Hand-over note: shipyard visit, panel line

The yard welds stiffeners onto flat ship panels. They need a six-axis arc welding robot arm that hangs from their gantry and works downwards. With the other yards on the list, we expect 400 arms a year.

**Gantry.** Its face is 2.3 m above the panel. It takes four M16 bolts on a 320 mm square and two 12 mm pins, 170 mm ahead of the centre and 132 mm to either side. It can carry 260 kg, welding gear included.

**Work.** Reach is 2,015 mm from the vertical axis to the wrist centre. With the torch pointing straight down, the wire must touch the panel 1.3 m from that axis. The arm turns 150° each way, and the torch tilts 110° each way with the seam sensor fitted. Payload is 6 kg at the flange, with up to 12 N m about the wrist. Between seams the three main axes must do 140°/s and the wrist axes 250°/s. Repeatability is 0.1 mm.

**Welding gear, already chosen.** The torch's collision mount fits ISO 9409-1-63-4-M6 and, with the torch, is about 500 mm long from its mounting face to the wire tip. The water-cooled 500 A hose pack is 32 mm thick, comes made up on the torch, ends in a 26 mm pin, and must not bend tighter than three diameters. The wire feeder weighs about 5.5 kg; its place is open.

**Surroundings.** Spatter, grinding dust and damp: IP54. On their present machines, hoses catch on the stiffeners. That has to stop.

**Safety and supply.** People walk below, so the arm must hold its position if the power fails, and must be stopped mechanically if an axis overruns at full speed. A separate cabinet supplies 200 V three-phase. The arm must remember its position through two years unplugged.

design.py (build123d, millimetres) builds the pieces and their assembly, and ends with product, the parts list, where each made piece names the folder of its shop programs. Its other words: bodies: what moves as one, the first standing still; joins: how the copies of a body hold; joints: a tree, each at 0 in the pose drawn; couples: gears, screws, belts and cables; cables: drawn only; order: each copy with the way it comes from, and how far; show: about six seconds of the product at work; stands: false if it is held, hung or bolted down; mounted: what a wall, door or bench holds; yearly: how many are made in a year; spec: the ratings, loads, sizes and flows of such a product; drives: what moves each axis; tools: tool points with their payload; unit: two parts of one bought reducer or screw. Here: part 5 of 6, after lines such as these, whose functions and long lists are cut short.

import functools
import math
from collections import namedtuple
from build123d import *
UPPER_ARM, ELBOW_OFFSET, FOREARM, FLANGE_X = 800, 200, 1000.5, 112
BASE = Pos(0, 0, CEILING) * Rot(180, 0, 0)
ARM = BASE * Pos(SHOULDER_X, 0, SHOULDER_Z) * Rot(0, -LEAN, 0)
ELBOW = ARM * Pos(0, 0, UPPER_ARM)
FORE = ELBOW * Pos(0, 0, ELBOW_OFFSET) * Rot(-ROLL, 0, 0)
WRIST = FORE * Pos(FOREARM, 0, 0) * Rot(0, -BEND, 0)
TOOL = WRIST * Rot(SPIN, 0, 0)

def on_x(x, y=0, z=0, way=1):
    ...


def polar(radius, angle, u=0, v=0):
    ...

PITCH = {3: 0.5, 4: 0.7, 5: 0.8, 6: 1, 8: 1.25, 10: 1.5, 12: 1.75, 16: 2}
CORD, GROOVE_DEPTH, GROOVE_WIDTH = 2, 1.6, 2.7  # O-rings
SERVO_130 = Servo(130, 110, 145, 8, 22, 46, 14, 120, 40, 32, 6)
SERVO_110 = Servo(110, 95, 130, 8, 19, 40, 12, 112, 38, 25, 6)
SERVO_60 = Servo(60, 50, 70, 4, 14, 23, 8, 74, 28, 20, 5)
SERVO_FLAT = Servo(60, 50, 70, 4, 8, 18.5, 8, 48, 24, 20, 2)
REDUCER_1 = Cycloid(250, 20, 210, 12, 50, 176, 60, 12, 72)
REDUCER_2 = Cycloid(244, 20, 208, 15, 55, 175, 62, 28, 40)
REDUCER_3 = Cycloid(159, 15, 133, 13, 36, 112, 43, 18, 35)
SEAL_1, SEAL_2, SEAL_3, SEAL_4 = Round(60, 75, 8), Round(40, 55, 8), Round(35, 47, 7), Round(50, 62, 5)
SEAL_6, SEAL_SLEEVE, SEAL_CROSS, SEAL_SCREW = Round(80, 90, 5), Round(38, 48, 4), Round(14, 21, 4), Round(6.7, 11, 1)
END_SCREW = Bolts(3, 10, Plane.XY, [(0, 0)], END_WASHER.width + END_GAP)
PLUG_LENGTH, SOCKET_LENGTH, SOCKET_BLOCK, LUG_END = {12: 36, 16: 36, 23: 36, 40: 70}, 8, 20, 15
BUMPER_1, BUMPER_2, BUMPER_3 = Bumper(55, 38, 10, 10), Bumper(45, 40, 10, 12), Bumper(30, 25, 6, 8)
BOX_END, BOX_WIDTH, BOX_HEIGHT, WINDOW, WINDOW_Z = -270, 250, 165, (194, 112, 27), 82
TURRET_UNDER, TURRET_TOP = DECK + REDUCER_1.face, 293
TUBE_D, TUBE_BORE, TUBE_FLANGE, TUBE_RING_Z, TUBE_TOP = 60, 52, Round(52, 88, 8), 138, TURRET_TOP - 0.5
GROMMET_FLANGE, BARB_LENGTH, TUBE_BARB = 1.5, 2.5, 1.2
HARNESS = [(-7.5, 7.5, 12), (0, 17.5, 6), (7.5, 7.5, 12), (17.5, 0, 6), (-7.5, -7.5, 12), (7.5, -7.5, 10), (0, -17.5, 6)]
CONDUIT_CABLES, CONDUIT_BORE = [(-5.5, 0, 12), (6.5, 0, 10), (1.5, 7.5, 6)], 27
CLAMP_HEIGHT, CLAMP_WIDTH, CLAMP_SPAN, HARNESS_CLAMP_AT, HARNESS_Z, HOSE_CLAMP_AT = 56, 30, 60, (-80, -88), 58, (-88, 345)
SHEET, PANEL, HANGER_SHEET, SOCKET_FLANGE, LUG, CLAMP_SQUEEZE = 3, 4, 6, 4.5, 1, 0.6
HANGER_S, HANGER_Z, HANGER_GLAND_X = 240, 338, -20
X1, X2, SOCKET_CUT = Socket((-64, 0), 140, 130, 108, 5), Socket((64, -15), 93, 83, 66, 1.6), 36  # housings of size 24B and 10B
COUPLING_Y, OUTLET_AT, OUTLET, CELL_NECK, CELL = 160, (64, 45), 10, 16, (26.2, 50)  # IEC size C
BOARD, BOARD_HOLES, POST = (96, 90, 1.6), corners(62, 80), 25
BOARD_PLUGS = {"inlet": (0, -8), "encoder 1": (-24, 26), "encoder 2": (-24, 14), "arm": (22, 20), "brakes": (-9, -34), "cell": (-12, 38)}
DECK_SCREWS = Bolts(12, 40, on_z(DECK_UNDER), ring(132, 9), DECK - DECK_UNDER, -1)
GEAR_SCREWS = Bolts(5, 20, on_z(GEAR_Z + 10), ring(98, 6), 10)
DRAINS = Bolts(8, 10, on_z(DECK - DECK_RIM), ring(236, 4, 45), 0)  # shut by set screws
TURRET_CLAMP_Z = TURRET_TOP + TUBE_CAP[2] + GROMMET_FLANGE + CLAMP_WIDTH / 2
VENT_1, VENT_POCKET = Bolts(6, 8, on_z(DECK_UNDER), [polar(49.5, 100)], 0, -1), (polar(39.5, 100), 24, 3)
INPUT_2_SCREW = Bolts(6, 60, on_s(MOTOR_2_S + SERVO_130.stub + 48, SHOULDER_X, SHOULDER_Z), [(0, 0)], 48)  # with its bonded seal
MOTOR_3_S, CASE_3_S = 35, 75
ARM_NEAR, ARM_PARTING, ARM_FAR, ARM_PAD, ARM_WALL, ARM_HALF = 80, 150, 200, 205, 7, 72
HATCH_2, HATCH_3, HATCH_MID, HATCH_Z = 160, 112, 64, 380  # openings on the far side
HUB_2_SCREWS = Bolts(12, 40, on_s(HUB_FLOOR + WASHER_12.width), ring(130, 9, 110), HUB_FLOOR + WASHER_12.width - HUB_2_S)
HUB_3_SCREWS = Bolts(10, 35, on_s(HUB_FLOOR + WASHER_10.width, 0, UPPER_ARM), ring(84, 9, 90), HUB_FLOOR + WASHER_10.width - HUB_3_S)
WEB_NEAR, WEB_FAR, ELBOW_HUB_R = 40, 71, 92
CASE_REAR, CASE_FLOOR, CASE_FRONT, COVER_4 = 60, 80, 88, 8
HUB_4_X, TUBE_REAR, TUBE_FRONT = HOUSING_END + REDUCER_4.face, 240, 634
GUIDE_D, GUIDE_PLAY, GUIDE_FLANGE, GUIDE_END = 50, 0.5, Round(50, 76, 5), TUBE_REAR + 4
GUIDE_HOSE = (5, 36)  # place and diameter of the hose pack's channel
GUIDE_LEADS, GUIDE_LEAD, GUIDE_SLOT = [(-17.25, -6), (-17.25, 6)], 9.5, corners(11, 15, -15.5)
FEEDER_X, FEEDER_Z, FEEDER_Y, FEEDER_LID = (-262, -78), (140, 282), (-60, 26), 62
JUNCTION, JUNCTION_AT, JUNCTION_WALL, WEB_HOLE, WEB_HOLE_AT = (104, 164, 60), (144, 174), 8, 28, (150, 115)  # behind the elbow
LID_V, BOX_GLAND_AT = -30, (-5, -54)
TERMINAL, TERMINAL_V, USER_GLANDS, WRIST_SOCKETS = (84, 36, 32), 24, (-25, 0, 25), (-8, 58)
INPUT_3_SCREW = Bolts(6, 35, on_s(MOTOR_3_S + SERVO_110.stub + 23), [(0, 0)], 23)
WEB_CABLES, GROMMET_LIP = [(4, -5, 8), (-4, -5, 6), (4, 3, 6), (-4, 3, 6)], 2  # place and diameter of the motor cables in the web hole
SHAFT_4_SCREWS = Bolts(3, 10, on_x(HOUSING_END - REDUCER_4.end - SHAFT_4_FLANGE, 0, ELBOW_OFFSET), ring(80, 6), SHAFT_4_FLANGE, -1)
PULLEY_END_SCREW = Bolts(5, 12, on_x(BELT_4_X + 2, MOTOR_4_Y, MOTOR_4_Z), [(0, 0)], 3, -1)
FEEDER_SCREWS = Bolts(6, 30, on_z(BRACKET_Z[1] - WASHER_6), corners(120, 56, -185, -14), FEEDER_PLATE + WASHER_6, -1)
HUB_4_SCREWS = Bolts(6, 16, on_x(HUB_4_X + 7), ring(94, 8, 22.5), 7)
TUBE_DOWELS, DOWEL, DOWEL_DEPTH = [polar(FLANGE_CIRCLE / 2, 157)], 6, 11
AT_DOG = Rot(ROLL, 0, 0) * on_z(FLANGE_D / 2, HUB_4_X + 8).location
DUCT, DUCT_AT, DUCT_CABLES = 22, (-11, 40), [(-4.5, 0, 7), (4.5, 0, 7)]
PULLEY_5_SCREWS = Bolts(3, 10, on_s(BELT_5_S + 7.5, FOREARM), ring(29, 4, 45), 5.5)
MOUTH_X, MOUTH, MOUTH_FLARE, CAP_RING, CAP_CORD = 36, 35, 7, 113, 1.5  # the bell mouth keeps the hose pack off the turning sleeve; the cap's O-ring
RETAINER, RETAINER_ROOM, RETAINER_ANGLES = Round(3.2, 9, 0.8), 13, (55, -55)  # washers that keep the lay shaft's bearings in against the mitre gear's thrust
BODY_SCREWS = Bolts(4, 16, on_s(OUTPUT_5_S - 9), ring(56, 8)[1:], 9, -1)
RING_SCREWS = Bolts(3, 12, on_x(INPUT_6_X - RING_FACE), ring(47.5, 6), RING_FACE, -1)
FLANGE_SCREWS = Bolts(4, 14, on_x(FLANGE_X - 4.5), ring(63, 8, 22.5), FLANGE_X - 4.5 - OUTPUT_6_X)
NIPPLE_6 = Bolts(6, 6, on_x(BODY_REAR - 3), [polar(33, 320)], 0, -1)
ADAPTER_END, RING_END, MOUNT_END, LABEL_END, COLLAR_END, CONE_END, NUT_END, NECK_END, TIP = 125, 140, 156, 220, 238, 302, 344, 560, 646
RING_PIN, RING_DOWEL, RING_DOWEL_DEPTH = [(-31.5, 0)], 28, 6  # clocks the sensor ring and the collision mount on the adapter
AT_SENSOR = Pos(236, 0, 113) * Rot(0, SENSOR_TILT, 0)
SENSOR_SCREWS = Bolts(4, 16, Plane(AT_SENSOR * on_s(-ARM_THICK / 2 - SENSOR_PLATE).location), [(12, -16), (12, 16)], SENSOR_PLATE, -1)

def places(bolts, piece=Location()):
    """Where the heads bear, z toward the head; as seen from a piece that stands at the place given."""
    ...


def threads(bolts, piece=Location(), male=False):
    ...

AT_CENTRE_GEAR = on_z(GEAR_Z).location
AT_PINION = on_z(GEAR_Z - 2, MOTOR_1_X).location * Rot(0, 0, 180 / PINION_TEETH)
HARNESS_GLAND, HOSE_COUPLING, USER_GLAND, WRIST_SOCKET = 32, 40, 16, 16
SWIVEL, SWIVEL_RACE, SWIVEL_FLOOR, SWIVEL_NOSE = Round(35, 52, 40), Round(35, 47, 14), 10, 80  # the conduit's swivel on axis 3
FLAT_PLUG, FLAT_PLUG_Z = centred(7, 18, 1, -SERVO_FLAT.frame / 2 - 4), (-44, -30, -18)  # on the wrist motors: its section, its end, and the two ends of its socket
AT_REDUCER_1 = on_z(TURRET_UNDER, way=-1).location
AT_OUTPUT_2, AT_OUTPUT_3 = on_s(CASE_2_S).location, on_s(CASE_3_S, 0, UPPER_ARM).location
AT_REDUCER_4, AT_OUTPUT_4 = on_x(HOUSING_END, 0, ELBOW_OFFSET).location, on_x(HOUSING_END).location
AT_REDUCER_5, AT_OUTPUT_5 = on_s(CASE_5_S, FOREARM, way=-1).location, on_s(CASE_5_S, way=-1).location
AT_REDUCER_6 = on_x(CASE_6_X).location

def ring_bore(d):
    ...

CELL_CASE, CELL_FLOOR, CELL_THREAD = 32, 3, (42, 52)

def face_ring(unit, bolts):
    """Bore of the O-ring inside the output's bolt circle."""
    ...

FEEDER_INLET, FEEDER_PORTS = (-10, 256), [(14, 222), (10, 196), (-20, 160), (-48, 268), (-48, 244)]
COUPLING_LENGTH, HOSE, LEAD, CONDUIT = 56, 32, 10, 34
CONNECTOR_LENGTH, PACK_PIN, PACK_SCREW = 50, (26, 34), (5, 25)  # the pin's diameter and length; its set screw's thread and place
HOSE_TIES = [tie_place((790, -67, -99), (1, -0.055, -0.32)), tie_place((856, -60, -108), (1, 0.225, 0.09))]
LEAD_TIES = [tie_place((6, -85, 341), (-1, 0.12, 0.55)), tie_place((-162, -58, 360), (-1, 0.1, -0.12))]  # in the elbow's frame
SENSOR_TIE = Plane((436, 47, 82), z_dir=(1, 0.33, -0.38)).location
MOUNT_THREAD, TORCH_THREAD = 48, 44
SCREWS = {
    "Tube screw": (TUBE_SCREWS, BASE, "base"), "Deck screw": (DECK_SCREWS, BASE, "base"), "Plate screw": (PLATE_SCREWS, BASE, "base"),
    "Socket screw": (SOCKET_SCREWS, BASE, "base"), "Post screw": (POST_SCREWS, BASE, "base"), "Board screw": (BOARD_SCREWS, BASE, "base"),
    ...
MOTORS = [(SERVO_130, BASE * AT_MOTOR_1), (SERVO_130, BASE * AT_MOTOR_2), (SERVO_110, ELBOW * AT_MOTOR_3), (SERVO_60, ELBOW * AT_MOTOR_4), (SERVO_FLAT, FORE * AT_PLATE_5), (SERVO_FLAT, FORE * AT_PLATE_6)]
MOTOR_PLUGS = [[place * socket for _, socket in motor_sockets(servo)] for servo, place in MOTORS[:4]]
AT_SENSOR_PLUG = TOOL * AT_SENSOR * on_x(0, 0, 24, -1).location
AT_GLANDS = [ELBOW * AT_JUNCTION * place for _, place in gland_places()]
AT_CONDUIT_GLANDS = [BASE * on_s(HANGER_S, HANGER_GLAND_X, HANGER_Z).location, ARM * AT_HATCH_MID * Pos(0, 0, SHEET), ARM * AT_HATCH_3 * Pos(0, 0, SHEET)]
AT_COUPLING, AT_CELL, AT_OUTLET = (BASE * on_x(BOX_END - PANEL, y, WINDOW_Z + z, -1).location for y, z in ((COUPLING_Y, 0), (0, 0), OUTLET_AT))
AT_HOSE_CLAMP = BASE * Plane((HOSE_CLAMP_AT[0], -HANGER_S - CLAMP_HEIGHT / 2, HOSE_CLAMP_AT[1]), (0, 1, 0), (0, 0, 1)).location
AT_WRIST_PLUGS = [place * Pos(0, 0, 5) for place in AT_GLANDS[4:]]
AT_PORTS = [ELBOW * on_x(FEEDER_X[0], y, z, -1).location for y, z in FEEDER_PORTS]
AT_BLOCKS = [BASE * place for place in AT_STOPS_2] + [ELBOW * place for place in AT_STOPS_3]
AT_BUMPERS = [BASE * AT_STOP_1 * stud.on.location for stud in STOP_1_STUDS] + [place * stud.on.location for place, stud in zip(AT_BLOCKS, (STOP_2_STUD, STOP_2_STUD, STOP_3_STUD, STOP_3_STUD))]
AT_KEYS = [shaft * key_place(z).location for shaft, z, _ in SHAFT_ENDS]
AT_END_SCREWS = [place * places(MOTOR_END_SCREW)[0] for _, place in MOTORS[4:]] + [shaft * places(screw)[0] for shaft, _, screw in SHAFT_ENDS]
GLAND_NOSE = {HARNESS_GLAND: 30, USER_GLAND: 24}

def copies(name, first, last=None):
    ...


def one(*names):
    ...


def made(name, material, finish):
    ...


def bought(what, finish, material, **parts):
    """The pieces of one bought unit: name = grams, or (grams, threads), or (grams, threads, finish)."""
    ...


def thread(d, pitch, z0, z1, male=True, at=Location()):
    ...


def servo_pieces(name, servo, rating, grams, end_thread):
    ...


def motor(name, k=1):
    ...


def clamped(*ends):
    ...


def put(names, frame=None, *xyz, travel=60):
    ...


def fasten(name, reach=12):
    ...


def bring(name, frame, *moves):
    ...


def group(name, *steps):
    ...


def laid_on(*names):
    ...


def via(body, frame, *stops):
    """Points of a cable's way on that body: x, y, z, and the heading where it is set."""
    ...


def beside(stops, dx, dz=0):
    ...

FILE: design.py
def cable(d, finish, *runs):
    stops, through = sum(runs, []), []
    for k, (body, here, heading) in enumerate(stops):
        before, after = Vector(stops[max(k - 1, 0)][1]), Vector(stops[min(k + 1, len(stops) - 1)][1])
        free = sum((leg / leg.length ** 2 for leg in (Vector(here) - before, after - Vector(here)) if leg.length), Vector())
        through.append([body, here, heading or [round(v, 4) for v in free.normalized()]])
    return {"d": d, "finish": finish, "through": through}


WHITE, BLACK, RUBBER = "white paint", "black paint", "black rubber"
A356, BAR, C45, GEAR_STEEL, SHEET_STEEL = "aluminium A356", "aluminium 6061-T6", "steel C45", "alloy steel 42CrMo4", "mild steel S235"
SHEET_ALLOY, LAMINATE = "aluminium 5052-H32", "phenolic laminate"
X, Y, Z, NX, NY, NZ = (1, 0, 0), (0, 1, 0), (0, 0, 1), (-1, 0, 0), (0, -1, 0), (0, 0, -1)
ORIGIN = (0, 0, 0)

PIECES = {
    **made("Base", "cast iron", WHITE), **made("Turret", "ductile iron EN-GJS-500-14", WHITE), **made("Upper arm", A356, WHITE), **made("Elbow housing", A356, WHITE),
    **made("Forearm tube", A356, WHITE), **made("Wrist arm", A356, WHITE), **made("Wrist cover", A356, WHITE), **made("Wrist body", A356, WHITE),
    **made("Base stop", GEAR_STEEL, "blackened steel"), **made("Shoulder stop", GEAR_STEEL, "blackened steel"), **made("Elbow stop", GEAR_STEEL, "blackened steel"),
    **made("Cable tube", C45, "blackened steel"), **made("Centre gear", GEAR_STEEL, "steel"), **made("Pinion", GEAR_STEEL, "steel"),
    **made("Connector plate", SHEET_STEEL, "zinc steel"), **made("Backup board", "FR4", "green"), **made("Hose hanger", SHEET_STEEL, WHITE), **made("Tube cap", BAR, "aluminium"),
    **{name: made(name, SHEET_ALLOY, WHITE)[name] for name in ("Foot cover", "Shoulder cover", "Harness cover", "Elbow cover", "Harness lid", "Motor box cover")},
    **made("Drive shaft", C45, "blackened steel"), **made("Large pulley", BAR, "aluminium"), **made("Small pulley", BAR, "aluminium"),
    **made("Wrist pulley", BAR, "aluminium"), **made("Bend pulley", BAR, "aluminium"), **made("Hollow pulley", BAR, "aluminium"),
    **made("Forearm motor plate", SHEET_STEEL, "zinc steel"), **made("Wrist motor plate", SHEET_STEEL, "zinc steel"),
    **made("Belt cover", BAR, WHITE), **made("Pulley cover", BAR, WHITE), **made("Harness box", BAR, WHITE), **made("Feeder bracket", BAR, "light grey paint"), **made("Feeder plate", "acetal (POM)", "black plastic"),
    **made("Forearm hub", BAR, WHITE), **made("Guide tube", "acetal (POM)", "black plastic"), **made("Zero block", BAR, "grey paint"),
    **made("Cross shaft", C45, "steel"), **made("Lay shaft", GEAR_STEEL, "steel"), **made("Ring gear", GEAR_STEEL, "steel"),
    **made("Tool flange", C45, "blackened steel"), **made("Wrist cap", BAR, WHITE), **made("Torch adapter", LAMINATE, "black plastic"),
    **made("Sensor ring", BAR, "aluminium"), **made("Sensor arm", BAR, BLACK), **made("Sensor plate", LAMINATE, "black plastic"),
    **servo_pieces("Base motor", SERVO_130, "2.5 kW, 8 N m, 15 A", 11500, INPUT_2_SCREW.d), **servo_pieces("Elbow motor", SERVO_110, "1.2 kW, 3.8 N m, 6 A", 6200, INPUT_3_SCREW.d),
    **servo_pieces("Forearm motor", SERVO_60, "400 W, 1.27 N m, 2.6 A", 1700, PULLEY_END_SCREW.d), **servo_pieces("Wrist motor", SERVO_FLAT, "200 W short type, 0.64 N m, 1.6 A", 1100, END_SCREW.d),
    **bought("hollow cycloidal reducer size 100C, 36.75:1, 980 N m", "blackened steel", "steel", Reducer_1_case=7400,
             Reducer_1_carrier=(10600, threads(DECK_SCREWS, AT_REDUCER_1)), Reducer_1_input=(1500, threads(GEAR_SCREWS, AT_CENTRE_GEAR))),
    **bought("cycloidal reducer size 110E, 121:1, 1078 N m", "blackened steel", "steel", Reducer_2_case=5200,
             Reducer_2_carrier=(11700, threads(HUB_2_SCREWS, AT_OUTPUT_2)), Reducer_2_input_gear=500),
    **bought("cycloidal reducer size 42N, 126:1, 412 N m", "blackened steel", "steel", Reducer_3_case=2000,
             Reducer_3_carrier=(4000, threads(HUB_3_SCREWS, AT_OUTPUT_3)), Reducer_3_input_gear=300),
    **bought("hollow strain wave reducer size 32, 50:1, 76 N m, sealed, with crossed roller bearing", "steel", "steel", Reducer_4_circular_spline=(1700, [], WHITE),
             Reducer_4_flexspline=(900, threads(HUB_4_SCREWS, AT_OUTPUT_4)), Reducer_4_wave_generator=(500, threads(SHAFT_4_SCREWS, AT_REDUCER_4))),
    **bought("hollow strain wave reducer size 20, 80:1, 34 N m, sealed, with crossed roller bearing", "steel", "steel", Reducer_5_circular_spline=380,
             Reducer_5_flexspline=(340, threads(BODY_SCREWS, AT_OUTPUT_5)), Reducer_5_wave_generator=(140, threads(PULLEY_5_SCREWS, AT_REDUCER_5))),
    **bought("hollow strain wave reducer size 25, 30:1, 27 N m, with crossed roller bearing", "steel", "steel", Reducer_6_circular_spline=640,
             Reducer_6_flexspline=(320, threads(FLANGE_SCREWS, AT_REDUCER_6)), Reducer_6_wave_generator=(160, threads(RING_SCREWS, AT_REDUCER_6))),
    **bought("ball bearing 6815, 75 x 95 x 10", "steel", "steel", Centre_gear_bearing_inner=55, Centre_gear_bearing_outer=95),
    **bought("ball bearing 6813-2RS C3, 65 x 85 x 10", "steel", "steel", Drive_shaft_bearing_inner=45, Drive_shaft_bearing_outer=85),
    **bought("ball bearing 6801-2Z C4, 12 x 21 x 5", "steel", "steel", Cross_shaft_bearing_inner=2, Cross_shaft_bearing_outer=4),  # wide clearance, as both rings are pressed
    **{f"Lay shaft bearing {side}": {"bought": "BEARING 6000"} for side in ("inner", "outer")},
    **{name: {"bought": f"shaft lip seal {'DIN 3760' if seal.width >= 7 else 'slim type'} {seal.bore} x {seal.outside} x {seal.width}", "material": "rubber NBR", "finish": RUBBER} for name, seal in (
        ("Tube seal", SEAL_1), ("Input 2 seal", SEAL_2), ("Input 3 seal", SEAL_3), ("Guide seal", SEAL_4), ("Flange seal", SEAL_6), ("Sleeve seal", SEAL_SLEEVE))},
    "Cross shaft seal": {"bought": f"shaft lip seal slim type {SEAL_CROSS.bore} x {SEAL_CROSS.outside} x {SEAL_CROSS.width}", "material": "rubber FKM", "finish": RUBBER},
    **{name + " O-ring": {"bought": f"ORING {bore}x{CORD}"} for name, bore in (
        ("Tube", ring_bore(TUBE_D)), ("Motor 1", SERVO_130.pilot - 2 * CORD), ("Case 1", ring_bore(REDUCER_1.pilot)), ("Case 2", ring_bore(REDUCER_2.pilot)), ("Case 3", ring_bore(REDUCER_3.pilot)),
        ("Carrier 1", face_ring(REDUCER_1, DECK_SCREWS)), ("Carrier 2", face_ring(REDUCER_2, HUB_2_SCREWS)), ("Carrier 3", face_ring(REDUCER_3, HUB_3_SCREWS)))},
    "Cap O-ring": {"bought": f"ORING {CAP_RING}x{CAP_CORD}"},
    **{f"Belt {axis}": {"bought": f"timing belt HTD {length}-5M-9", "material": "rubber CR", "finish": RUBBER} for axis, length in ((4, 460), (5, 590), (6, 755))},
    **bought("mitre gear module 1, 20 teeth, hardened, bore 8 with keyway", "steel", "steel", Mitre_gear=20), **bought("shim ring DIN 988 8 x 14 x 1", "steel", "steel", Mitre_shim=0.8),
    **bought("parallel key DIN 6885 A 2 x 2 x 8", "steel", "steel", Shaft_key=0.25), **bought("hardened shaft end washer 3.2 x 11 x 1.5", "blackened steel", "steel", End_washer=1),
    **bought("circlip without eyes, snap ring SB 21 for a bore", "blackened steel", "spring steel", Cross_shaft_circlip=0.6),
    **{name: {"bought": f"stop buffer {size.d} x {size.tall}, solid polyurethane 90 Shore A, with stud M{size.thread}", "material": "polyurethane", "finish": RUBBER, "grams": grams,
              "threads": thread(size.thread, PITCH[size.thread], 0, -size.stud)} for name, size, grams in (("Bumper", BUMPER_1, 105), ("Shoulder bumper", BUMPER_2, 85), ("Elbow bumper", BUMPER_3, 35))},
    **bought("hardened dowel pin ISO 8734 10 x 24", "steel", "hardened steel", Stop_dowel=14), **bought("circlip DIN 471 10 x 1", "blackened steel", "spring steel", Lay_shaft_circlip=0.4),
    **bought("hardened washer ISO 7089 M12, 300 HV", "blackened steel", "steel", Shoulder_washer=6), **bought("hardened washer ISO 7089 M10, 300 HV", "blackened steel", "steel", Elbow_washer=3.6),
    **bought("insulating shoulder bush for M6, 9 x 20, epoxy glass", "green plastic", "FR4", Torch_bush=1.5), **bought("ring terminal M5, 4 mm2", "nickel", "copper", Earth_lug=2),
    **bought("toothed lock washer DIN 6798 A M5", "zinc steel", "steel", Lock_washer=0.25),
    **bought("grease plug M8 with thread sealant", "brass", "brass", Grease_plug=(6, thread(8, PITCH[8], 0, -8))),
    **bought("grease nipple DIN 71412 A M6", "zinc steel", "steel", Grease_nipple=(3, thread(NIPPLE_6.d, PITCH[NIPPLE_6.d], 0, -NIPPLE_6.length))),
    **bought("push-in fitting M6 for a 6 mm grease line", "nickel", "brass", Grease_fitting=(6, thread(VENT_1.d, PITCH[VENT_1.d], 0, -VENT_1.length))),
    **bought("bulkhead fitting M10 x 1 with screw cap for a 6 mm grease line", "nickel", "brass", Grease_outlet=(24, thread(OUTLET, 1, 0, -16))),
    **bought("lock nut M10 x 1", "nickel", "brass", Outlet_nut=(2, thread(OUTLET, 1, 0, 4, False))),
    **bought("panel holder for a C cell, IP67", "black plastic", "PA6-GF30", Cell_holder=(24, thread(CELL_NECK, 1.5, 0, -10) + thread(CELL_CASE, 1.5, *CELL_THREAD))),
    **bought("screw cap of the cell holder, with gasket and contact spring", "black plastic", "PA6-GF30", Cell_cap=(10, thread(CELL_CASE, 1.5, *CELL_THREAD, False))),
    **bought("primary cell ER26500, size C, 3.6 V 8.5 Ah", "nickel", "steel", Backup_cell=53), **bought("lock nut M16 x 1.5", "nickel", "brass", Holder_nut=(4, thread(CELL_NECK, 1.5, 0, 4, False))),
    **bought("clamp DIN 3015 with a seven-hole rubber insert", "black plastic", "PP", Harness_clamp=95), **bought("clamp DIN 3015 with a rubber insert for 34 mm", "black plastic", "PP", Hose_clamp=85),
    **bought("clamp DIN 3015 with a seven-hole rubber insert, set crosswise", "black plastic", "PP", Turret_clamp=95),
    **bought("blind grommet 24", RUBBER, "rubber EPDM", Arm_plug=6), **bought("blind grommet 18", RUBBER, "rubber EPDM", Wrist_plug=3),
    **bought("slit four-hole cable grommet 28", RUBBER, "rubber EPDM", Web_grommet=8), **bought("slit two-hole cable grommet 22", RUBBER, "rubber EPDM", Duct_grommet=5),
    **bought("slit seven-hole cable grommet 46", RUBBER, "rubber EPDM", Tube_grommet=14), **bought("slit three-hole cable grommet 27", RUBBER, "rubber EPDM", Conduit_grommet=6),
    **bought("bonded seal M6, 6.7 x 11 x 1", "zinc steel", "steel", Screw_seal=0.5), **bought("washer DIN 9021 M3", "zinc steel", "steel", Retainer_washer=0.3), "Feeder washer": {"bought": "ISO7089 M6"},
    **bought("knurled compression limiter for M6, 9 x 8", "zinc steel", "steel", Short_limiter=2), **bought("knurled compression limiter for M6, 9 x 16", "zinc steel", "steel", Long_limiter=4),
    **bought("heavy-duty bulkhead connector size 24B with modular insert and earth contact, 400 V, 70 A contacts for motors 1 and 2, 40 A for the others, keyed", "grey paint", "aluminium", Power_socket=290),
    **bought("heavy-duty bulkhead connector size 10B with signal and screened Ethernet modules, 10 A, keyed", "grey paint", "aluminium", Base_socket=160),
    **bought("hex spacer M3 x 25, female", "brass", "brass", Board_post=(4, thread(3, PITCH[3], 0, POST, False))),
    **bought("plug-in terminal block, 48 poles in three tiers, 400 V 24 A, keyed", "green plastic", "PA6", Terminal_block=130),
    **bought("motor plug M40, 6 poles, 630 V 70 A, keyed", "black plastic", "zinc", Large_power_plug=(260, thread(40, 1, 0, SOCKET_LENGTH, False))),
    **bought("panel socket M16, 12 poles, 250 V 6 A, keyed", "nickel", "brass", Wrist_socket=(20, thread(WRIST_SOCKET, 1.5, 0, -JUNCTION_WALL) + thread(WRIST_SOCKET, 1, 5, 5 + SOCKET_LENGTH))),
    **bought("round plug M16, 12 poles, 250 V 6 A, keyed", "nickel", "brass", Wrist_lead_plug=(28, thread(WRIST_SOCKET, 1, 0, SOCKET_LENGTH, False))),
    **bought("motor plug M23, 6 poles, 630 V 30 A, keyed", "black plastic", "zinc", Power_plug=(70, thread(23, 1, 0, SOCKET_LENGTH, False))),
    **bought("motor plug M12, M-coded, 5 poles and earth, 630 V 8 A", "nickel", "brass", Small_power_plug=(22, thread(12, 1, 0, SOCKET_LENGTH, False))),
    **bought("round plug M12, 8 poles, 30 V 2 A, keyed", "nickel", "brass", Small_plug=(18, thread(12, 1, 0, SOCKET_LENGTH, False))),
    **bought("conduit gland M32 x 1.5", "black plastic", "PA6", Conduit_gland=(30, thread(HARNESS_GLAND, 1.5, 0, -10))),
    **bought("swivel conduit fitting M32 x 1.5 on sealed ball bearings, for endless turning, IP65", "black plastic", "PA6", Swivel_housing=(85, thread(HARNESS_GLAND, 1.5, 0, -10)), Swivel_socket=35),
    **bought("conduit gland M32 x 1.5, short thread", "black plastic", "PA6", Box_gland=(28, thread(HARNESS_GLAND, 1.5, 0, -6))),
    **bought("cable gland M16 x 1.5", "black plastic", "PA6", User_gland=(7, thread(USER_GLAND, 1.5, 0, -7))),
    **bought("lock nut M32 x 1.5", "nickel", "brass", Gland_nut=(14, thread(HARNESS_GLAND, 1.5, 0, 4, False))),
    **bought("lock nut M40 x 1.5", "nickel", "brass", Coupling_nut=(22, thread(HOSE_COUPLING, 1.5, 0, 4, False))),
    **bought("insulated bulkhead coupling for a welding hose pack, 500 A", "black plastic", "brass", Hose_coupling=(320, thread(HOSE_COUPLING, 1.5, 0, -12))),
    **bought("washer DIN 440 M5", "zinc steel", "steel", Pulley_washer=4),
    **bought("MIG/MAG robot feeder unit 42 V 150 W", "black plastic", "PA6-GF30", Feeder_case=(4300, threads(FEEDER_SCREWS) + [t for y, z in FEEDER_PORTS for t in thread(12, 1, 0, 12, False, on_x(FEEDER_X[0], y, z).location)]), Feeder_cover=(260, [], "#c8201e plastic"),
             Feeder_latch=4, Feeder_window=(25, [], "clear"), Feed_rolls=(620, [], "steel"), Torch_connector=(190, thread(PACK_SCREW[0], PITCH[PACK_SCREW[0]], PACK_PIN[0] / 2, 18, False, on_x(0, 0, PACK_SCREW[1]).location), "brass")),
    **bought("slim end pin 26 of a water-cooled through-arm hose pack, 500 A", "brass", "brass", Hose_pack_plug=120), "Connector set screw": {"bought": "ISO4026 M5x5"},
    **bought("quick coupling with M12 x 1 stud", "nickel", "brass", Feeder_coupling=(45, thread(12, 1, -9, 0))),
    **bought("cable tie 4.8 x 200", "white plastic", "PA6", Cable_tie=1), **bought("cable tie 4.8 x 120", "white plastic", "PA6", Lead_tie=0.7), **bought("cable tie 4.8 x 100", "white plastic", "PA6", Sensor_tie=0.6),
    **bought("base flange of a torch collision mount, ISO 9409-1-63", BLACK, "aluminium", Collision_mount_base=(220, thread(MOUNT_THREAD, 1.5, MOUNT_END - 12, MOUNT_END, False))),
    **bought("magnetic torch collision mount with 24 V break contact", "aluminium", "aluminium",
             Collision_mount_body=(620, thread(MOUNT_THREAD, 1.5, MOUNT_END - 10, MOUNT_END) + thread(MOUNT_THREAD, 1.5, LABEL_END - 12, LABEL_END, False)),
             Collision_mount_collar=(130, thread(MOUNT_THREAD, 1.5, LABEL_END - 10, LABEL_END) + thread(TORCH_THREAD, 1.5, LABEL_END, COLLAR_END, False), BLACK)),
    **bought("water-cooled MIG/MAG robot torch 500 A, straight neck", "dark grey plastic", "brass", Torch_body=(420, thread(TORCH_THREAD, 1.5, COLLAR_END - 14, COLLAR_END)),
             Torch_nut=(70, [], "#c8201e plastic"), Torch_neck=(240, [], "chrome"), Gas_nozzle=(60, [], "dark grey paint"), Contact_tip=(25, [], "copper")),
    **bought("laser seam sensor 24 V 8 W", BLACK, "aluminium", Seam_sensor=(520, threads(SENSOR_SCREWS, AT_SENSOR) + thread(12, 1, 0, SOCKET_LENGTH, True, on_x(0, 0, 24, -1).location))),
    "Forearm dowel": {"bought": f"ISO2338 {DOWEL}x20"}, "Tool dowel": {"bought": f"ISO2338 {DOWEL}x14"}, "Ring dowel": {"bought": f"ISO2338 {DOWEL}x{RING_DOWEL}"},
    **bought("diamond locating pin 10 x 22, hardened, shank m6, head g6", "steel", "hardened steel", Shoulder_dowel=11),
    **bought("diamond locating pin 8 x 20, hardened, shank m6, head g6", "steel", "hardened steel", Elbow_dowel=6.5), "Drain screw": {"bought": f"ISO4026 M{DRAINS.d}x{DRAINS.length}"},
    "Pinion set screw": {"bought": "ISO4026 M5x6"}, "End screw": {"bought": f"ISO4762 M{END_SCREW.d}x{END_SCREW.length}"},
    **{name: {"bought": f"ISO4762 M{bolts.d}x{bolts.length}"} for name, (bolts, _, _) in SCREWS.items()},
}

BODIES = {
    "base": [],
    "turret": one("Turret", "Reducer 1 case", "Case 1 O-ring", "Centre gear bearing outer", "Tube seal", "Tube cap", "Tube grommet", "Turret clamp", "Hose hanger", "Hose clamp", "Conduit gland", "Conduit grommet", "Gland nut",
                  "Reducer 2 case", "Case 2 O-ring", "Input 2 seal", *motor("Base motor")[:3], *motor("Base motor", 2)[:3], *copies("Grease plug", 4), "Motor 1 O-ring",
                  *copies("Shoulder stop", 2), *copies("Stop dowel", 2), *copies("Shoulder bumper", 2), *copies("Large power plug", 2), *copies("Small plug", 2)),
    "centre gear": one("Centre gear", "Reducer 1 input", "Centre gear bearing inner"),
    "rotor 1": one("Base motor rotor", "Pinion", "Pinion set screw"),
    "rotor 2": one("Base motor rotor-2", "Reducer 2 input gear", "Screw seal"),
    "upper arm": one("Upper arm", "Reducer 2 carrier", "Carrier 2 O-ring", "Reducer 3 carrier", "Carrier 3 O-ring", "Arm plug", "Shoulder cover", "Harness cover", "Elbow cover", "Earth lug-2", "Lock washer-2", *copies("Grease plug", 5, 6),
                     "Conduit gland-2", "Swivel housing", *copies("Gland nut", 2, 3), "Shoulder dowel", "Elbow dowel", *copies("Shoulder washer", 9), *copies("Elbow washer", 9)),
    "elbow": one("Elbow housing", "Reducer 3 case", "Case 3 O-ring", "Input 3 seal", *motor("Elbow motor")[:3], *motor("Forearm motor")[:3], "Power plug", *copies("Small plug", 3, 4), "Small power plug",
                 *copies("Elbow stop", 2), *copies("Stop dowel", 3, 4), *copies("Elbow bumper", 2), "Grease plug-7", "Forearm motor plate", "Belt 4", "Drive shaft bearing outer", "Belt cover", "Pulley cover",
                 "Guide tube", "Reducer 4 circular spline", "Harness box", "Harness lid", "Terminal block", *copies("Wrist socket", 2), *copies("Wrist lead plug", 2), *copies("Lead tie", 2),
                 "Swivel socket", "Box gland", *copies("User gland", 3), "Feeder bracket", "Feeder plate", "Feeder case", "Feeder cover", "Feeder latch", "Feeder window", "Feed rolls",
                 "Torch connector", "Hose pack plug", "Connector set screw", *copies("Feeder coupling", 5), "Web grommet", *copies("Short limiter", 4), *copies("Long limiter", 4), *copies("Feeder washer", 8)),
    "rotor 3": one("Elbow motor rotor", "Reducer 3 input gear", "Screw seal-2"),
    "rotor 4": one("Forearm motor rotor", "Small pulley", "Pulley washer"),
    "input 4": one("Reducer 4 wave generator", "Drive shaft", "Large pulley", "Drive shaft bearing inner"),
    "forearm": one("Reducer 4 flexspline", "Forearm hub", "Guide seal", "Zero block", "Forearm tube", *copies("Forearm dowel", 2), "Wrist arm", *copies("Wrist plug", 2), "Duct grommet", "Wrist cover", *copies("Cable tie", 2),
                   *motor("Wrist motor")[:3], *motor("Wrist motor", 2)[:3], *copies("Wrist motor plug", 2), *copies("Wrist motor plate", 2), "Belt 5", "Belt 6", "Reducer 5 circular spline", "Motor box cover", "Sensor tie"),
    "rotor 5": one("Wrist motor rotor", "Bend pulley", *clamped(1)),
    "input 5": one("Reducer 5 wave generator", "Hollow pulley", "Cross shaft bearing outer-2"),
    "rotor 6": one("Wrist motor rotor-2", "Wrist pulley-1", *clamped(2)),
    "wrist": one("Wrist body", "Reducer 5 flexspline", "Cross shaft bearing outer", *copies("Lay shaft bearing outer", 2), "Reducer 6 circular spline", "Sleeve seal", "Wrist cap", "Flange seal", *copies("Retainer washer", 2),
                 "Cross shaft seal", "Cross shaft circlip", "Cap O-ring", "Grease nipple", "Grease plug-8"),
    "cross shaft": one("Cross shaft", *copies("Cross shaft bearing inner", 2), "Mitre gear", "Mitre shim", "Wrist pulley-2", *copies("Shaft key", 2), *clamped(3, 4)),
    "lay shaft": one("Lay shaft", *copies("Lay shaft bearing inner", 2), "Lay shaft circlip", "Mitre gear-2", "Mitre shim-2", "Shaft key-3", *clamped(5)),
    "input 6": one("Reducer 6 wave generator", "Ring gear"),
    "flange": one("Reducer 6 flexspline", "Tool flange", "Tool dowel", "Torch adapter", "Sensor ring", "Collision mount base", "Collision mount body", "Collision mount collar",
                  "Torch body", "Torch nut", "Torch neck", "Gas nozzle", "Contact tip", "Sensor arm", "Sensor plate", "Seam sensor", "Small plug-5", "Ring dowel", *copies("Torch bush", 4)),
}
for screw_name, (screw_set, _, carrier) in SCREWS.items():
    BODIES[carrier] += copies(screw_name, len(screw_set.spots))

PRESSED = [
    ("Centre gear bearing inner", "Reducer 1 input"), ("Tube seal", "Turret"), ("Input 2 seal", "Turret"), ("Input 3 seal", "Elbow housing"),
    ("Drive shaft bearing inner", "Large pulley"), ("Guide seal", "Forearm hub"), ("Arm plug", "Upper arm"),
    ("Wrist plug-1", "Wrist arm"), ("Wrist plug-2", "Wrist arm"), ("Forearm dowel-1", "Forearm hub"), ("Forearm dowel-2", "Wrist arm"), ("Tool dowel", "Tool flange"),
    ("Cross shaft bearing inner-1", "Cross shaft"), ("Cross shaft bearing inner-2", "Cross shaft"), ("Cross shaft bearing outer-1", "Reducer 5 flexspline"), ("Cross shaft bearing outer-2", "Hollow pulley"),
    ("Lay shaft bearing inner-1", "Lay shaft"), ("Lay shaft bearing inner-2", "Lay shaft"), ("Cross shaft seal", "Reducer 5 flexspline"), ("Ring dowel", "Torch adapter"),
    ("Sleeve seal", "Wrist body"), ("Flange seal", "Wrist cap"), ("Web grommet", "Elbow housing"), ("Duct grommet", "Wrist arm"), ("Tube grommet", "Tube cap"), ("Conduit grommet", "Conduit gland"),
    *zip(copies("Stop dowel", 4), ("Turret", "Turret", "Elbow housing", "Elbow housing")),
    ("Shoulder dowel", "Reducer 2 carrier"), ("Elbow dowel", "Reducer 3 carrier"),
    *[(limiter, "Feeder plate") for limiter in copies("Short limiter", 4) + copies("Long limiter", 4)],
]


def bearing(name, k=1):
    return [f"{name} bearing {side}-{k}" for side in ("inner", "outer")]


def strain_wave(axis):
    return [f"Reducer {axis} {part}" for part in ("circular spline", "flexspline", "wave generator")]


def lay_key(k):
    return put(f"Shaft key-{k}", AT_KEYS[k - 1], *Z, travel=10)


def clamp_hub(k):
    return [put(name, AT_END_SCREWS[k - 1], *Z, travel=20) for name in clamped(k)]


def wrist_drive(k, pulley):
    place = MOTORS[3 + k][1]
    return [group(f"drive {4 + k}", put([*motor("Wrist motor", k), f"Wrist motor plug-{k}"]), put(f"Wrist motor plate-{k}", place, *Z), fasten(f"Motor {4 + k} screw"),
                  put(pulley, place, *Z), *clamp_hub(k)),
            put(f"@drive {4 + k}", FORE, *NY, travel=140), fasten(f"Plate {4 + k} screw")]


def stops(link, first):
    """The two blocks on that link, each on its dowel and screwed down before its bumper goes on."""
    blocks = AT_BLOCKS[first - 1:first + 1]
    return [put(copies("Stop dowel", first, first + 1), blocks[0], *Z, travel=30), put(copies(f"{link} stop", 2), blocks[0], *Z, travel=30), fasten(f"{link} stop screw"),
            *[put(f"{link} bumper-{k + 1}", block, *NX, travel=20) for k, block in enumerate(blocks)]]


def gland_with_nut(k, *swivel):
    return [put(swivel or f"Conduit gland-{k}", AT_CONDUIT_GLANDS[k - 1], *Z), put(f"Gland nut-{k}", AT_CONDUIT_GLANDS[k - 1], *NZ, travel=20)]


ORDER = [
    put("Base"), put(copies("Drain screw", 4), BASE, *Z, travel=80), put("Base stop", BASE, *Z, travel=20), fasten("Base stop screw"), *[put(f"Bumper-{k + 1}", AT_BUMPERS[k], *Z, travel=20) for k in range(2)],
    group("tube", put("Cable tube"), laid_on("Tube O-ring")), put("@tube", BASE, *NZ, travel=310), fasten("Tube screw"),
    group("turret", put(["Reducer 1 case", "Reducer 1 carrier", "Reducer 1 input"]), laid_on("Case 1 O-ring"), put("Carrier 1 O-ring", BASE, *NZ),
          put("Centre gear", BASE, *Z), fasten("Gear screw"), put(bearing("Centre gear"), BASE, *Z), put("Turret", BASE, *Z, travel=120), fasten("Case 1 screw")),
    put("@turret", BASE, *Z, travel=160), fasten("Deck screw"), put("Earth lug-1", BASE, *NZ), put("Lock washer-1", BASE, *NZ), fasten("Base earth screw"), put("Tube seal", BASE, *Z), put("Motor 1 O-ring", BASE, *Z, travel=20),
    put("Grease fitting", BASE, *NZ), bring("Harness clamp", BASE, (0, 0, -4), (0, 40, 0), (0, 0, -100)), fasten("Harness clamp screw"),
    put("Tube cap", BASE, *Z), fasten("Tube cap screw"), put("Tube grommet", BASE, *Z), put("Turret clamp", BASE, *Z), fasten("Turret clamp screw"),
    group("drive 1", put(motor("Base motor")), put("Pinion", BASE, *NZ), put("Pinion set screw", BASE * AT_PINION, *X, travel=30)),
    put("@drive 1", BASE, *Z, travel=70), fasten("Motor 1 screw"),
    # The input gears of reducers 2 and 3 go in and come out on their motors, through the lip seals; here they come with their reducers
    group("reducer 2", put(["Reducer 2 case", "Reducer 2 carrier", "Reducer 2 input gear"]), laid_on("Case 2 O-ring"), put("Carrier 2 O-ring", BASE, *NY), put("Shoulder dowel", BASE, *NY)),
    put("@reducer 2", BASE, *NY, travel=80), fasten("Case 2 screw"), put("Input 2 seal", BASE, *Y),
    put(motor("Base motor", 2), BASE, *Y), fasten("Motor 2 screw"), put("Screw seal-1", BASE, *NY), fasten("Input 2 screw"),
    *stops("Shoulder", 1), put(copies("Grease plug", 2), BASE, *Z, travel=30), put(copies("Grease plug", 3, 4), BASE, *Y, travel=30),
    group("hanger", put("Hose hanger"), *gland_with_nut(1), put("Conduit grommet", BASE, *Y, travel=30), put("Hose clamp", BASE, *NY), fasten("Hose clamp screw")),
    put("@hanger", BASE, *Z, travel=30), fasten("Hanger screw"),
    put("Upper arm", BASE, *NY), put(copies("Shoulder washer", 9), ARM, *NY, travel=90), fasten("Shoulder screw"), put("Grease plug-5", ARM, *NY, travel=90), put("Shoulder cover", BASE, *NY), fasten("Shoulder cover screw"),
    put("Arm plug", BASE, *Y), fasten("Blanking screw"),

    group("elbow", put("Elbow housing"),
          group("reducer 3", put(["Reducer 3 case", "Reducer 3 carrier", "Reducer 3 input gear"]), laid_on("Case 3 O-ring"), put("Carrier 3 O-ring", BASE, *NY), put("Elbow dowel", BASE, *NY)),
          put("@reducer 3", ELBOW, *NY), fasten("Case 3 screw"), put("Input 3 seal", ELBOW, *Y), put(motor("Elbow motor"), ELBOW, *Y), fasten("Motor 3 screw"), put("Screw seal-2", ELBOW, *NY), fasten("Input 3 screw"),
          *stops("Elbow", 3), put("Grease plug-7", ELBOW, *NX, travel=30),
          group("reducer 4", put(strain_wave(4)), put("Drive shaft", ELBOW, *NX), fasten("Drive shaft screw")),
          put("@reducer 4", ELBOW, *X, travel=130), fasten("Case 4 screw"),
          group("large pulley", put("Large pulley"), put(bearing("Drive shaft"), ELBOW, *X)), put("@large pulley", ELBOW, *NX), fasten("Large pulley screw"),
          group("drive 4", put(motor("Forearm motor")), put("Forearm motor plate", ELBOW, *NX), fasten("Motor 4 screw")),
          put("@drive 4", ELBOW, *X, travel=40), fasten("Plate 4 screw", 130), put("Small pulley", ELBOW, *NX), put("Pulley washer", ELBOW, *NX), fasten("Small pulley screw"),
          {"put": one("Belt 4"), "in_place": "wound"}, put(["Belt cover", "Pulley cover"], ELBOW, *NX, travel=20), fasten("Belt cover screw"),
          put("Web grommet", ELBOW, *Y, travel=20),
          group("harness box", put("Harness box"), put("Box gland", ELBOW, *NY), put(copies("User gland", 3), ELBOW, *Z), put(copies("Wrist socket", 2), ELBOW, *NX),
                put("Terminal block", ELBOW, *NY), fasten("Terminal screw")),
          put("@harness box", ELBOW, *NY), fasten("Harness box screw"), put("Harness lid", ELBOW, *NY), fasten("Lid screw")),
    put("@elbow", ELBOW, *Y), put(copies("Elbow washer", 9), ARM, *NY, travel=90), fasten("Elbow screw"), put("Grease plug-6", ELBOW, *NY, travel=90),
    put("Earth lug-2", ARM, *NY, travel=90), put("Lock washer-2", ARM, *NY, travel=90), fasten("Arm earth screw", 80),
    group("harness cover", put("Harness cover"), *gland_with_nut(2)), put("@harness cover", ARM, *NY), fasten("Harness cover screw"),
    group("elbow cover", put("Elbow cover"), *gland_with_nut(3, "Swivel housing", "Swivel socket")), put("@elbow cover", ARM, *NY), fasten("Elbow cover screw"),
    put("Forearm hub", FORE, *X), fasten("Hub screw"), put("Guide seal", FORE, *X, travel=20), put("Guide tube", FORE, *NX, travel=210), fasten("Guide screw"),
    put("Forearm dowel-1", FORE, *X), put("Forearm tube", FORE, *X), fasten("Rear flange screw", TUBE_FRONT - TUBE_REAR), put("Zero block", FORE * AT_DOG, *Z), fasten("Zero block screw"),
    group("wrist", put("Wrist arm"), put("Forearm dowel-2", FORE, *NX), put(copies("Wrist plug", 2), FORE, *Y, travel=30),
          put(strain_wave(5), FORE, *NY), fasten("Case 5 screw"),
          group("cross shaft", put("Cross shaft"), put(bearing("Cross shaft"), FORE, *Y, travel=30)), put("@cross shaft", FORE, *NY, travel=80),
          laid_on("Cross shaft circlip"), put("Cross shaft seal", FORE, *NY, travel=80),
          group("pulley 5", put("Hollow pulley"), put(bearing("Cross shaft", 2), FORE, *Y)), put("@pulley 5", FORE, *NY), fasten("Hollow pulley screw"),
          put("Mitre shim", FORE, *Y), lay_key(2), put("Mitre gear", FORE, *Y), *clamp_hub(4),
          group("wrist body", put("Wrist body"), put("Sleeve seal", WRIST, *X), put("Grease nipple", WRIST, *NX, travel=20),
                group("lay shaft", put("Lay shaft"), put(bearing("Lay shaft", 2), WRIST, *NX), put(bearing("Lay shaft"), WRIST, *NX), laid_on("Lay shaft circlip"),
                      put("Mitre shim-2", WRIST, *NX, travel=30), lay_key(3), put("Mitre gear-2", WRIST, *NX, travel=30), *clamp_hub(5)), put("@lay shaft", WRIST, *X, travel=100),
                *[bring(f"Retainer washer-{k + 1}", WRIST, (0, *polar(1.8, a)), (50, 0, 0)) for k, a in enumerate(RETAINER_ANGLES)], fasten("Retainer screw", 45),
                group("reducer 6", put(strain_wave(6)), put("Ring gear", WRIST, *NX), fasten("Ring gear screw")), put("@reducer 6", WRIST, *X),
                group("cap", put("Wrist cap"), put("Cap O-ring", WRIST, *NX)), put("@cap", WRIST, *X), fasten("Case 6 screw"),
                group("tool flange", put("Tool flange"), put("Tool dowel", TOOL, *X)), put("@tool flange", WRIST, *X, travel=80), fasten("Tool flange screw"), put("Flange seal", WRIST, *X)),
          put("@wrist body", FORE, *Y), fasten("Wrist body screw"), put("Grease plug-8", WRIST, *NX, travel=20),
          # Each lead is fed in through the duct, flat plug first, and latched on its motor before that goes into the box.
          *wrist_drive(1, "Bend pulley"), {"put": one("Belt 5"), "in_place": "wound"}, *wrist_drive(2, "Wrist pulley-1"),
          lay_key(1), put("Wrist pulley-2", FORE, *NY), *clamp_hub(3), {"put": one("Belt 6"), "in_place": "wound"},
          put("Duct grommet", FORE, *NX, travel=20), put("Wrist cover", FORE, *NY), fasten("Wrist cover screw")),
    # As the wrist is offered up, the leads' round plugs are drawn back through the forearm and the guide tube.
    *[bring(f"Wrist lead plug-{k + 1}", ELBOW, (-50, 0, 0), (0, GUIDE_HOSE[0] - at.Y, ELBOW_OFFSET - at.Z), (TUBE_FRONT + 20, 0, 0))
      for k, at in enumerate((ELBOW.inverse() * place).position for place in AT_WRIST_PLUGS)],
    put("@wrist", FORE, *X), fasten("Front flange screw"), put("Motor box cover", FORE, *NX, travel=20), fasten("Motor box screw"),
    *[put(plug, MOTOR_PLUGS[k][0], *Z, travel=15) for k, plug in enumerate([*copies("Large power plug", 2), "Power plug"])],
    *[put(f"Small plug-{k + 1}", MOTOR_PLUGS[k][1], *Z, travel=15) for k in (0, 2)], bring("Small plug-2", BASE, (0, -15, 0), (-40, 0, 0), (0, 130, 0)),
    *[bring(plug, MOTOR_PLUGS[3][1], (0, 0, 12), (50, 0, 0)) for plug in ("Small plug-4", "Small power plug")],
    group("connector plate", put("Connector plate"), put(["Power socket", "Base socket"], BASE, *NX), fasten("Socket screw"), put(copies("Board post", 4), BASE, *X), fasten("Post screw"),
          put(["Cell holder", "Grease outlet", "Hose coupling"], BASE, *NX), put(["Holder nut", "Outlet nut", "Coupling nut"], BASE, *X, travel=40), put("Backup board", BASE, *X), fasten("Board screw")),
    put("@connector plate", BASE, *NX), fasten("Plate screw"), put("Backup cell", BASE, *NX), put("Cell cap", BASE, *NX), put("Foot cover", BASE, *NZ), fasten("Foot cover screw"),
    put("Feeder bracket", ELBOW, *Y, travel=100), fasten("Bracket screw"),
    group("feeder plate", put("Feeder plate"), put(copies("Short limiter", 4) + copies("Long limiter", 4), ELBOW, *NZ, travel=20)), put("@feeder plate", ELBOW, *Z),
    put(copies("Feeder washer", 4), ELBOW, *Z, travel=20), fasten("Feeder plate screw"),
    put(["Feeder case", "Feeder cover", "Feeder latch", "Feeder window", "Torch connector", "Feed rolls"], ELBOW, *Z), put(copies("Feeder washer", 5, 8), ELBOW, *NZ, travel=20), fasten("Feeder screw"), put(copies("Feeder coupling", 5), ELBOW, *NX),
    put("Torch adapter", TOOL, *X), put("Ring dowel", TOOL, *X), put("Sensor ring", TOOL, *X), put("Collision mount base", TOOL, *X), put(copies("Torch bush", 4), TOOL, *X), fasten("Torch screw"),
    put(["Collision mount body", "Collision mount collar"], TOOL, *X),
    # The hose pack's pin has come through the collision mount and the wrist; its way is given from there on
    bring("Hose pack plug", ELBOW, (40, 0, 0), (0, GUIDE_HOSE[0], 0), (740, 0, 0), (0, 200, -100)),
    put(["Torch body", "Torch nut", "Torch neck", "Gas nozzle", "Contact tip"], TOOL, *X), put("Connector set screw", ELBOW, *NY, travel=20),
    put("Sensor arm", TOOL, *Z), fasten("Sensor arm screw"),
    group("sensor", put("Seam sensor"), put("Sensor plate", TOOL, *Y), fasten("Sensor screw"), put("Small plug-5", AT_SENSOR_PLUG, *Z)),
    put("@sensor", TOOL, *Y), fasten("Sensor plate screw"), {"put": [*copies("Cable tie", 2), *copies("Lead tie", 2), "Sensor tie-1"], "in_place": "tied"},
]

# Supply rails, all from the controller in its own cabinet, through the base sockets X1 (power) and X2 (signals):
#   200 V three-phase, six servo amplifiers: 15 A rated / 45 A peak for motors 1 and 2 (70 A contacts and plugs, 4 mm2), 6 / 18 A for motor 3 (24 A terminals, 30 A plug),
#     2.6 / 8 A for motor 4 (8 A plug), 1.6 / 4.9 A for motors 5 and 6 (6 A plugs)
#   24 V brakes, 2.8 A in all: an output for each brake, X2, a 33 V suppressor each on the backup board, the lead to X1, then the brake pair of each motor cable
#   5 V encoder rail, 0.6 A, from the converter on the backup board, which has a 24 V feed and a fuse of its own; one serial bus for all encoders
#   3.6 V from the C cell in the holder on the connector plate keeps the turn counts: 8.5 Ah at 0.3 mA is three years switched off; it is changed from outside, with the power on
#   24 V user rail, 0.4 A, separately fed and fused, for the seam sensor; 42 V, 4 A through X1 for the wire feeder
# Motors 1 and 2 have a power and an encoder cable each. The arm's power, signal and Ethernet cables run through the cable tube, the conduits and the upper arm to the terminal
# block on the elbow, which feeds motors 3 and 4, a plugged hybrid lead for each wrist motor, the feeder and the sensor.
# The seam sensor's data go by its own two pairs to the terminal block and by the Ethernet cable straight to X2.
# The collision contact's pair runs in the hose pack and the feeder's control cable to the terminal block, in the signal cable to the board, and from there to X2.
# Each amplifier guards its motor against overload by its current over time and by the encoder's temperature reading.
# Earth: from X1 to the lug in the base, in the harness to the terminal block and from there to the lug in the upper arm, and in each motor's cable to its frame,
# which bonds turret, elbow and wrist arm.
# The stop buttons and the collision contact stop the arm in category 1: the amplifiers brake and hold it, the brake outputs open on their DC side, and the cabinet's
# contactors cut the 200 V once the spring brakes have closed. If the mains fail, the brakes close at once, and the amplifiers short the windings.
# Welding current, wire, gas and water come from the gantry to the coupling on the base, then by the supply hose, the feeder and the hose pack in the hollow wrist.
# The coupling stands in the sector that the upper arm never enters. From there to the turret's clamp the supply hose is 1,330 mm long, in a spring-wire sheath (1 N m2 in bending)
# that holds it out as a level bow behind the base, between gantry and shoulder. It clears the arm over the ranges of axes 1 and 2, and bends to three diameters at least.
# From the turret's clamp to the feeder it is 1,950 mm long, enough for the ranges of axes 2 and 3 together. Its slack bows out sideways from the upper arm
# The harness is of torsion cables for 360 degrees a metre each way. It twists over 525 mm, between its clamps in the base and on the turret, in a braided sleeve that is not drawn
# The elbow's conduit keeps its shape and turns in the swivel on axis 3. Its cables lie loose in it and in the upper arm, untwisted at mid range, and take 118 degrees each way over 900 mm.
# The hose pack is 916 mm long from the guide tube to the wrist's mouth, which lets axis 5 bend 130 degrees on three diameters. Its slack lies as a wave in the forearm tube and a bow beside the wrist arm.
SOCKET_X, BOARD_PLUG_X, NOSE = BOX_END - PANEL + 18, BOX_END + POST + 12, GLAND_NOSE[HARNESS_GLAND]
HARNESS_TURN, HARNESS_RISE, TERMINAL_Z = -HARNESS_CLAMP_AT[1] / 2, 50, JUNCTION_AT[1] + TERMINAL_V - TERMINAL[1] / 2

WRIST_LEAD_WAYS = [[(343, -41, -38), (447, -43, 10), (551, -43, 27)], [(342, -45, -29), (454, -50, 17), (549, -20, 47)]]
ELBOW_BEND, ELBOW_BEND_END = 110, -32  # radius of the elbow's conduit; it runs so many degrees past the half turn, and bends back to its gland


def on_board(plug):
    return BOARD_PLUG_X, BOARD_PLUGS[plug][0], WINDOW_Z + BOARD_PLUGS[plug][1]


def on_socket(socket, v):
    return SOCKET_X, socket.at[0], WINDOW_Z + socket.at[1] + v


def harness(k, start, *stops):
    """That cable from a socket or the board to the clamp, round the base, and up the tube through the grommet."""
    (x, y, _), (clamp_x, clamp_y) = HARNESS[k], HARNESS_CLAMP_AT
    z, turn, rise = HARNESS_Z + x, HARNESS_TURN + y, HARNESS_RISE - x
    bend = [(*polar(turn, a, HARNESS_RISE, -HARNESS_TURN), z, (*polar(1, a + 90), 0)) for a in range(-90, 91, 30)]
    climb = [(u, y, v, (du, 0, dv)) for a in (240, 210, 180) for (u, v), (du, dv) in [(polar(rise, a, HARNESS_RISE, HARNESS_Z + HARNESS_RISE), polar(1, a - 90))]]
    return (via("base", BASE, (*start, X), *stops, (clamp_x - CLAMP_WIDTH / 2, clamp_y - y, z, X), *bend, *climb)
            + via("turret", BASE, (x, y, TURRET_TOP - BARB_LENGTH, Z), (x, y, TURRET_CLAMP_Z + CLAMP_WIDTH / 2, Z)))


def into(body, plug, thread_d=12):
    return via(body, plug, (0, 0, PLUG_LENGTH[thread_d], NZ))


def onto_flat_plug(axis):
    return via("forearm", MOTORS[axis - 1][1], (-SERVO_FLAT.frame / 2 - 4, 0, FLAT_PLUG_Z[0], Z))


def from_terminals(k):
    dx, dz, _ = WEB_CABLES[k]
    x, z = WEB_HOLE_AT[0] + dx, WEB_HOLE_AT[1] + dz
    return via("elbow", ELBOW, (x + 14 + dx, dz - CASE_3_S - 28, TERMINAL_Z, NZ), (x + 7, dz - CASE_3_S - 24, z + 26), (x, -WEB_FAR + 2, z, Y), (x, -WEB_NEAR + GROMMET_LIP + 1, z, Y))


def to_the_wrist(k):
    """From its plug on the harness box round into its channel in the guide tube, then with slack through the forearm and through the duct into the motor box."""
    side = 2 * k - 1
    y, z, (duct_y, duct_z) = GUIDE_LEADS[k][0], ELBOW_OFFSET + GUIDE_LEADS[k][1], DUCT_AT
    duct_y += DUCT_CABLES[k][0]
    return (via("elbow", AT_WRIST_PLUGS[k], (0, 0, PLUG_LENGTH[WRIST_SOCKET], Z))
            + via("elbow", ELBOW, (6, -58, ELBOW_OFFSET + 19 * side, (0, 1, -0.35 * side)), (CASE_REAR - COVER_4 - GUIDE_FLANGE.width, y, z, X), (GUIDE_END, y, z, X))
            + via("forearm", FORE, *WRIST_LEAD_WAYS[k], (TUBE_FRONT - 20, duct_y, duct_z, X), (TUBE_FRONT + 14, duct_y, duct_z, X)))


SHOULDER_LOOP = (via("turret", AT_CONDUIT_GLANDS[0], (0, 0, NOSE, Z)) + via("turret", BASE, (-45, -400, 470))
                 + via("upper arm", ARM, (-185, -400, 330), (-170, -375, 480), (-95, -366, 608), (5, -395, 642), (72, -418, 565), (64, -390, 457), (30, -338, 400)) + via("upper arm", AT_CONDUIT_GLANDS[1], (0, 0, NOSE, NZ)))
AT_ELBOW_LOOP = AT_CONDUIT_GLANDS[2] * Pos(0, 0, SWIVEL_NOSE) * Rot(0, 0, math.degrees(math.atan2(JUNCTION_AT[1] + BOX_GLAND_AT[1], JUNCTION_AT[0] + BOX_GLAND_AT[0])))
ELBOW_ARC = [(u, 0, v, (du, 0, dv)) for a in (*range(180, -1, -20), ELBOW_BEND_END) for (u, v), (du, dv) in [(polar(ELBOW_BEND, a, ELBOW_BEND), polar(1, a - 90))]]
ELBOW_LOOP = via("elbow", AT_ELBOW_LOOP, *ELBOW_ARC) + via("elbow", AT_GLANDS[0], (0, 0, NOSE, NZ))
ELBOW_RUN = via("upper arm", ARM, (0, -ARM_PAD + 6, UPPER_ARM, NY)) + ELBOW_LOOP + via("elbow", AT_GLANDS[0], (0, 0, -2, NZ))
ARM_RUN = (via("turret", BASE, (HANGER_GLAND_X, 16 - HANGER_S, HANGER_Z, NY)) + SHOULDER_LOOP
           + via("upper arm", ARM, (0, -ARM_PAD + 6, HATCH_Z, Y), (0, -169, HATCH_Z + 13), (0, -156, HATCH_Z + 43, Z), (0, -156, UPPER_ARM - 43, Z), (0, -169, UPPER_ARM - 13)) + ELBOW_RUN)


def onto_terminals(x):
    return via("elbow", ELBOW, (x, -CASE_3_S - 17, TERMINAL_Z, (-0.1, 0.1, 1)))


def up_the_arm(k, terminal_x):
    (u, v, _), (x, y, _) = CONDUIT_CABLES[k], HARNESS[4 + k]
    return via("turret", BASE, (x - 12, -33, HANGER_Z + 44 + y), (x - 17, -43, HANGER_Z + 48 + y), (x - 50, -129, HANGER_Z + 12 + y)) + beside(ARM_RUN, u, v) + onto_terminals(terminal_x)


def from_user_gland(k):
    return via("elbow", AT_GLANDS[1 + k], (0, 0, TERMINAL_V + TERMINAL[1] / 2 - JUNCTION[1] / 2, Z), (0, 0, GLAND_NOSE[USER_GLAND], Z))


def through_ties(body, frame, ties, x):
    return [stop for tie in ties for stop in via(body, frame * tie, (x, 0, 0, Z))]


PORT_ENDS = [via("elbow", port, (0, 0, COUPLING_LENGTH, NZ)) for port in AT_PORTS]
SUPPLY_LOOP = (via("base", AT_COUPLING, (0, 0, 45, Z)) + via("base", BASE, (-481, 134, 96))
               + via("turret", BASE, (-612, 39, 119), (-659, -114, 126), (-593, -260, 112), (-449, -335, 96), (-286, -335, 109), (-147, -295, 184)) + via("turret", AT_HOSE_CLAMP, (0, 0, -CLAMP_WIDTH / 2, Z), (0, 0, CLAMP_WIDTH / 2, Z)))

CABLES = [
    cable(12, RUBBER, harness(0, on_socket(X1, 0)), via("turret", BASE, (-1, 42, 381), (6, 105, 376), (-59, 139, 309), (-111, 112, 313)), into("turret", MOTOR_PLUGS[0][0], 40)),
    cable(6, RUBBER, harness(1, on_board("encoder 1"), (-180, -70, 116)), via("turret", BASE, (-17, 47, 366), (-71, 85, 365)), into("turret", MOTOR_PLUGS[0][1])),
    cable(12, RUBBER, harness(2, on_socket(X1, 18)), via("turret", BASE, (30, 13, 385), (82, 34, 431)), into("turret", MOTOR_PLUGS[1][0], 40)),
    cable(6, RUBBER, harness(3, on_board("encoder 2"), (-170, -60, 92)), via("turret", BASE, (44, 28, 369), (94, 65, 395)), into("turret", MOTOR_PLUGS[1][1])),
    cable(12, RUBBER, harness(4, on_socket(X1, -18)), up_the_arm(0, 122)),
    cable(10, RUBBER, harness(5, on_board("arm"), (-165, -30, 80)), up_the_arm(1, 138)),
    cable(6, RUBBER, harness(6, on_socket(X2, -17), (-170, 0, 46)), up_the_arm(2, 148)),
    cable(8, RUBBER, via("base", BASE, (*on_socket(X2, 8), X), (-216, 59, WINDOW_Z - 8), (-198, 31, WINDOW_Z - 8), (-210, 7, WINDOW_Z - 8), (*on_board("inlet"), NX))),
    cable(6, RUBBER, via("base", BASE, (*on_board("brakes"), X), (-206, -36, WINDOW_Z - 36, NY), (-234, X1.at[0], WINDOW_Z - 36, NX), (*on_socket(X1, -36), NX))),
    cable(2.5, RUBBER, via("base", AT_CELL, (0, 0, -8, NZ)) + via("base", BASE, (-252, 4, WINDOW_Z + 14), (-254, 14, WINDOW_Z + 40), (-243, 16, WINDOW_Z + 51, X), (-218, 2, WINDOW_Z + 45), (*on_board("cell"), NX))),
    cable(6, "clear", via("base", BASE * places(VENT_1)[0], (0, 0, 16, Z)) + via("base", BASE, (-23, 51, 86), (-61, 56, 83)) + via("base", AT_OUTLET, (0, 0, -16, Z))),
    cable(CONDUIT, RUBBER, SHOULDER_LOOP),
    cable(CONDUIT, RUBBER, ELBOW_LOOP),
    cable(8, RUBBER, from_terminals(0), via("elbow", ELBOW, (146, -7, 97), (122, 8, 50)), into("elbow", MOTOR_PLUGS[2][0], 23)),
    cable(6, RUBBER, from_terminals(1), via("elbow", ELBOW, (110, 8, 62)), into("elbow", MOTOR_PLUGS[2][1])),
    cable(6, RUBBER, from_terminals(2), via("elbow", ELBOW, (114, 9, 119), (107, 24, 108)), into("elbow", MOTOR_PLUGS[3][0])),
    cable(6, RUBBER, from_terminals(3), via("elbow", ELBOW, (136, -16, 115), (117, 4, 106), (116, 21, 101)), into("elbow", MOTOR_PLUGS[3][1])),
    cable(7, RUBBER, to_the_wrist(1), via("forearm", FORE, (674, -6, 49), (701, 2, 74), (732, -2, 87)), onto_flat_plug(5)),
    cable(7, RUBBER, to_the_wrist(0), via("forearm", FORE, (665, -15.5, 47, (1, 0, 1)), (672, -15.5, 64, Z), (672, -23, 82, (0, -1, 1)), (672, -41, 89, NY)), onto_flat_plug(6)),
    *[cable(LEAD, RUBBER, from_user_gland(k), via("elbow", ELBOW, (104 + 20 * k, -103, 313 + 6 * k)), through_ties("elbow", ELBOW, LEAD_TIES, LEAD * k),
            via("elbow", ELBOW, (-345, -50, 350 + 20 * k), (-366 - 22 * k, -48, 304)), PORT_ENDS[3 + k]) for k in (0, 1)],
    cable(LEAD, RUBBER, from_user_gland(2), via("elbow", ELBOW, (184, -72, 355), (225, -10, 380), (275, 38, 355)), via("forearm", FORE, (345, 0, 128)), through_ties("forearm", FORE, [SENSOR_TIE], 0),
          via("forearm", FORE, (552, 76, 46), (649, 91, -3), (720, 35, -61)), through_ties("forearm", FORE, HOSE_TIES, (HOSE + LEAD) / 2),
          via("forearm", FORE, (906, -82, -116), (889, -156, -68), (874, -168, 10), (870, -195, 88), (917, -195, 140), (991, -150, 157)), via("flange", TOOL, (125, -40, 135)), into("flange", AT_SENSOR_PLUG)),
    cable(HOSE, RUBBER, via("elbow", ELBOW, (FEEDER_X[1] + 58, 0, ELBOW_OFFSET, X), (CASE_REAR - COVER_4 - GUIDE_FLANGE.width, GUIDE_HOSE[0], ELBOW_OFFSET, X), (GUIDE_END, GUIDE_HOSE[0], ELBOW_OFFSET, X)),
          via("forearm", FORE, (296, -3, 0), (343, -18, 4), (394, -27, 19), (453, -16, 37), (519, 9, 39), (599, 17, 21), (670, -13, -14), (726, -50, -63)), through_ties("forearm", FORE, HOSE_TIES, 0),
          via("forearm", FORE, (921, -36, -84), (972, -9, -37)), via("wrist", WRIST, (MOUTH_X, 0, 0, X)), via("flange", TOOL, (COLLAR_END - 14, 0, 0, X))),
    cable(4, RUBBER, via("elbow", ELBOW, (-30, 0, ELBOW_OFFSET - 15), (-50, 0, 156), (FEEDER_X[1] - 4, 0, 134))),  # the torch's control lead
    cable(CONDUIT, RUBBER, SUPPLY_LOOP, via("turret", BASE, (-105, -285, 450)),
          via("elbow", ELBOW, (-305, -490, -305), (-350, -570, -90), (-435, -555, 140), (-585, -435, 225), (-635, -230, 335), (-500, -20, 392), (-400, -10, 305)), via("elbow", ELBOW, (FEEDER_X[0] - 40, *FEEDER_INLET, X))),
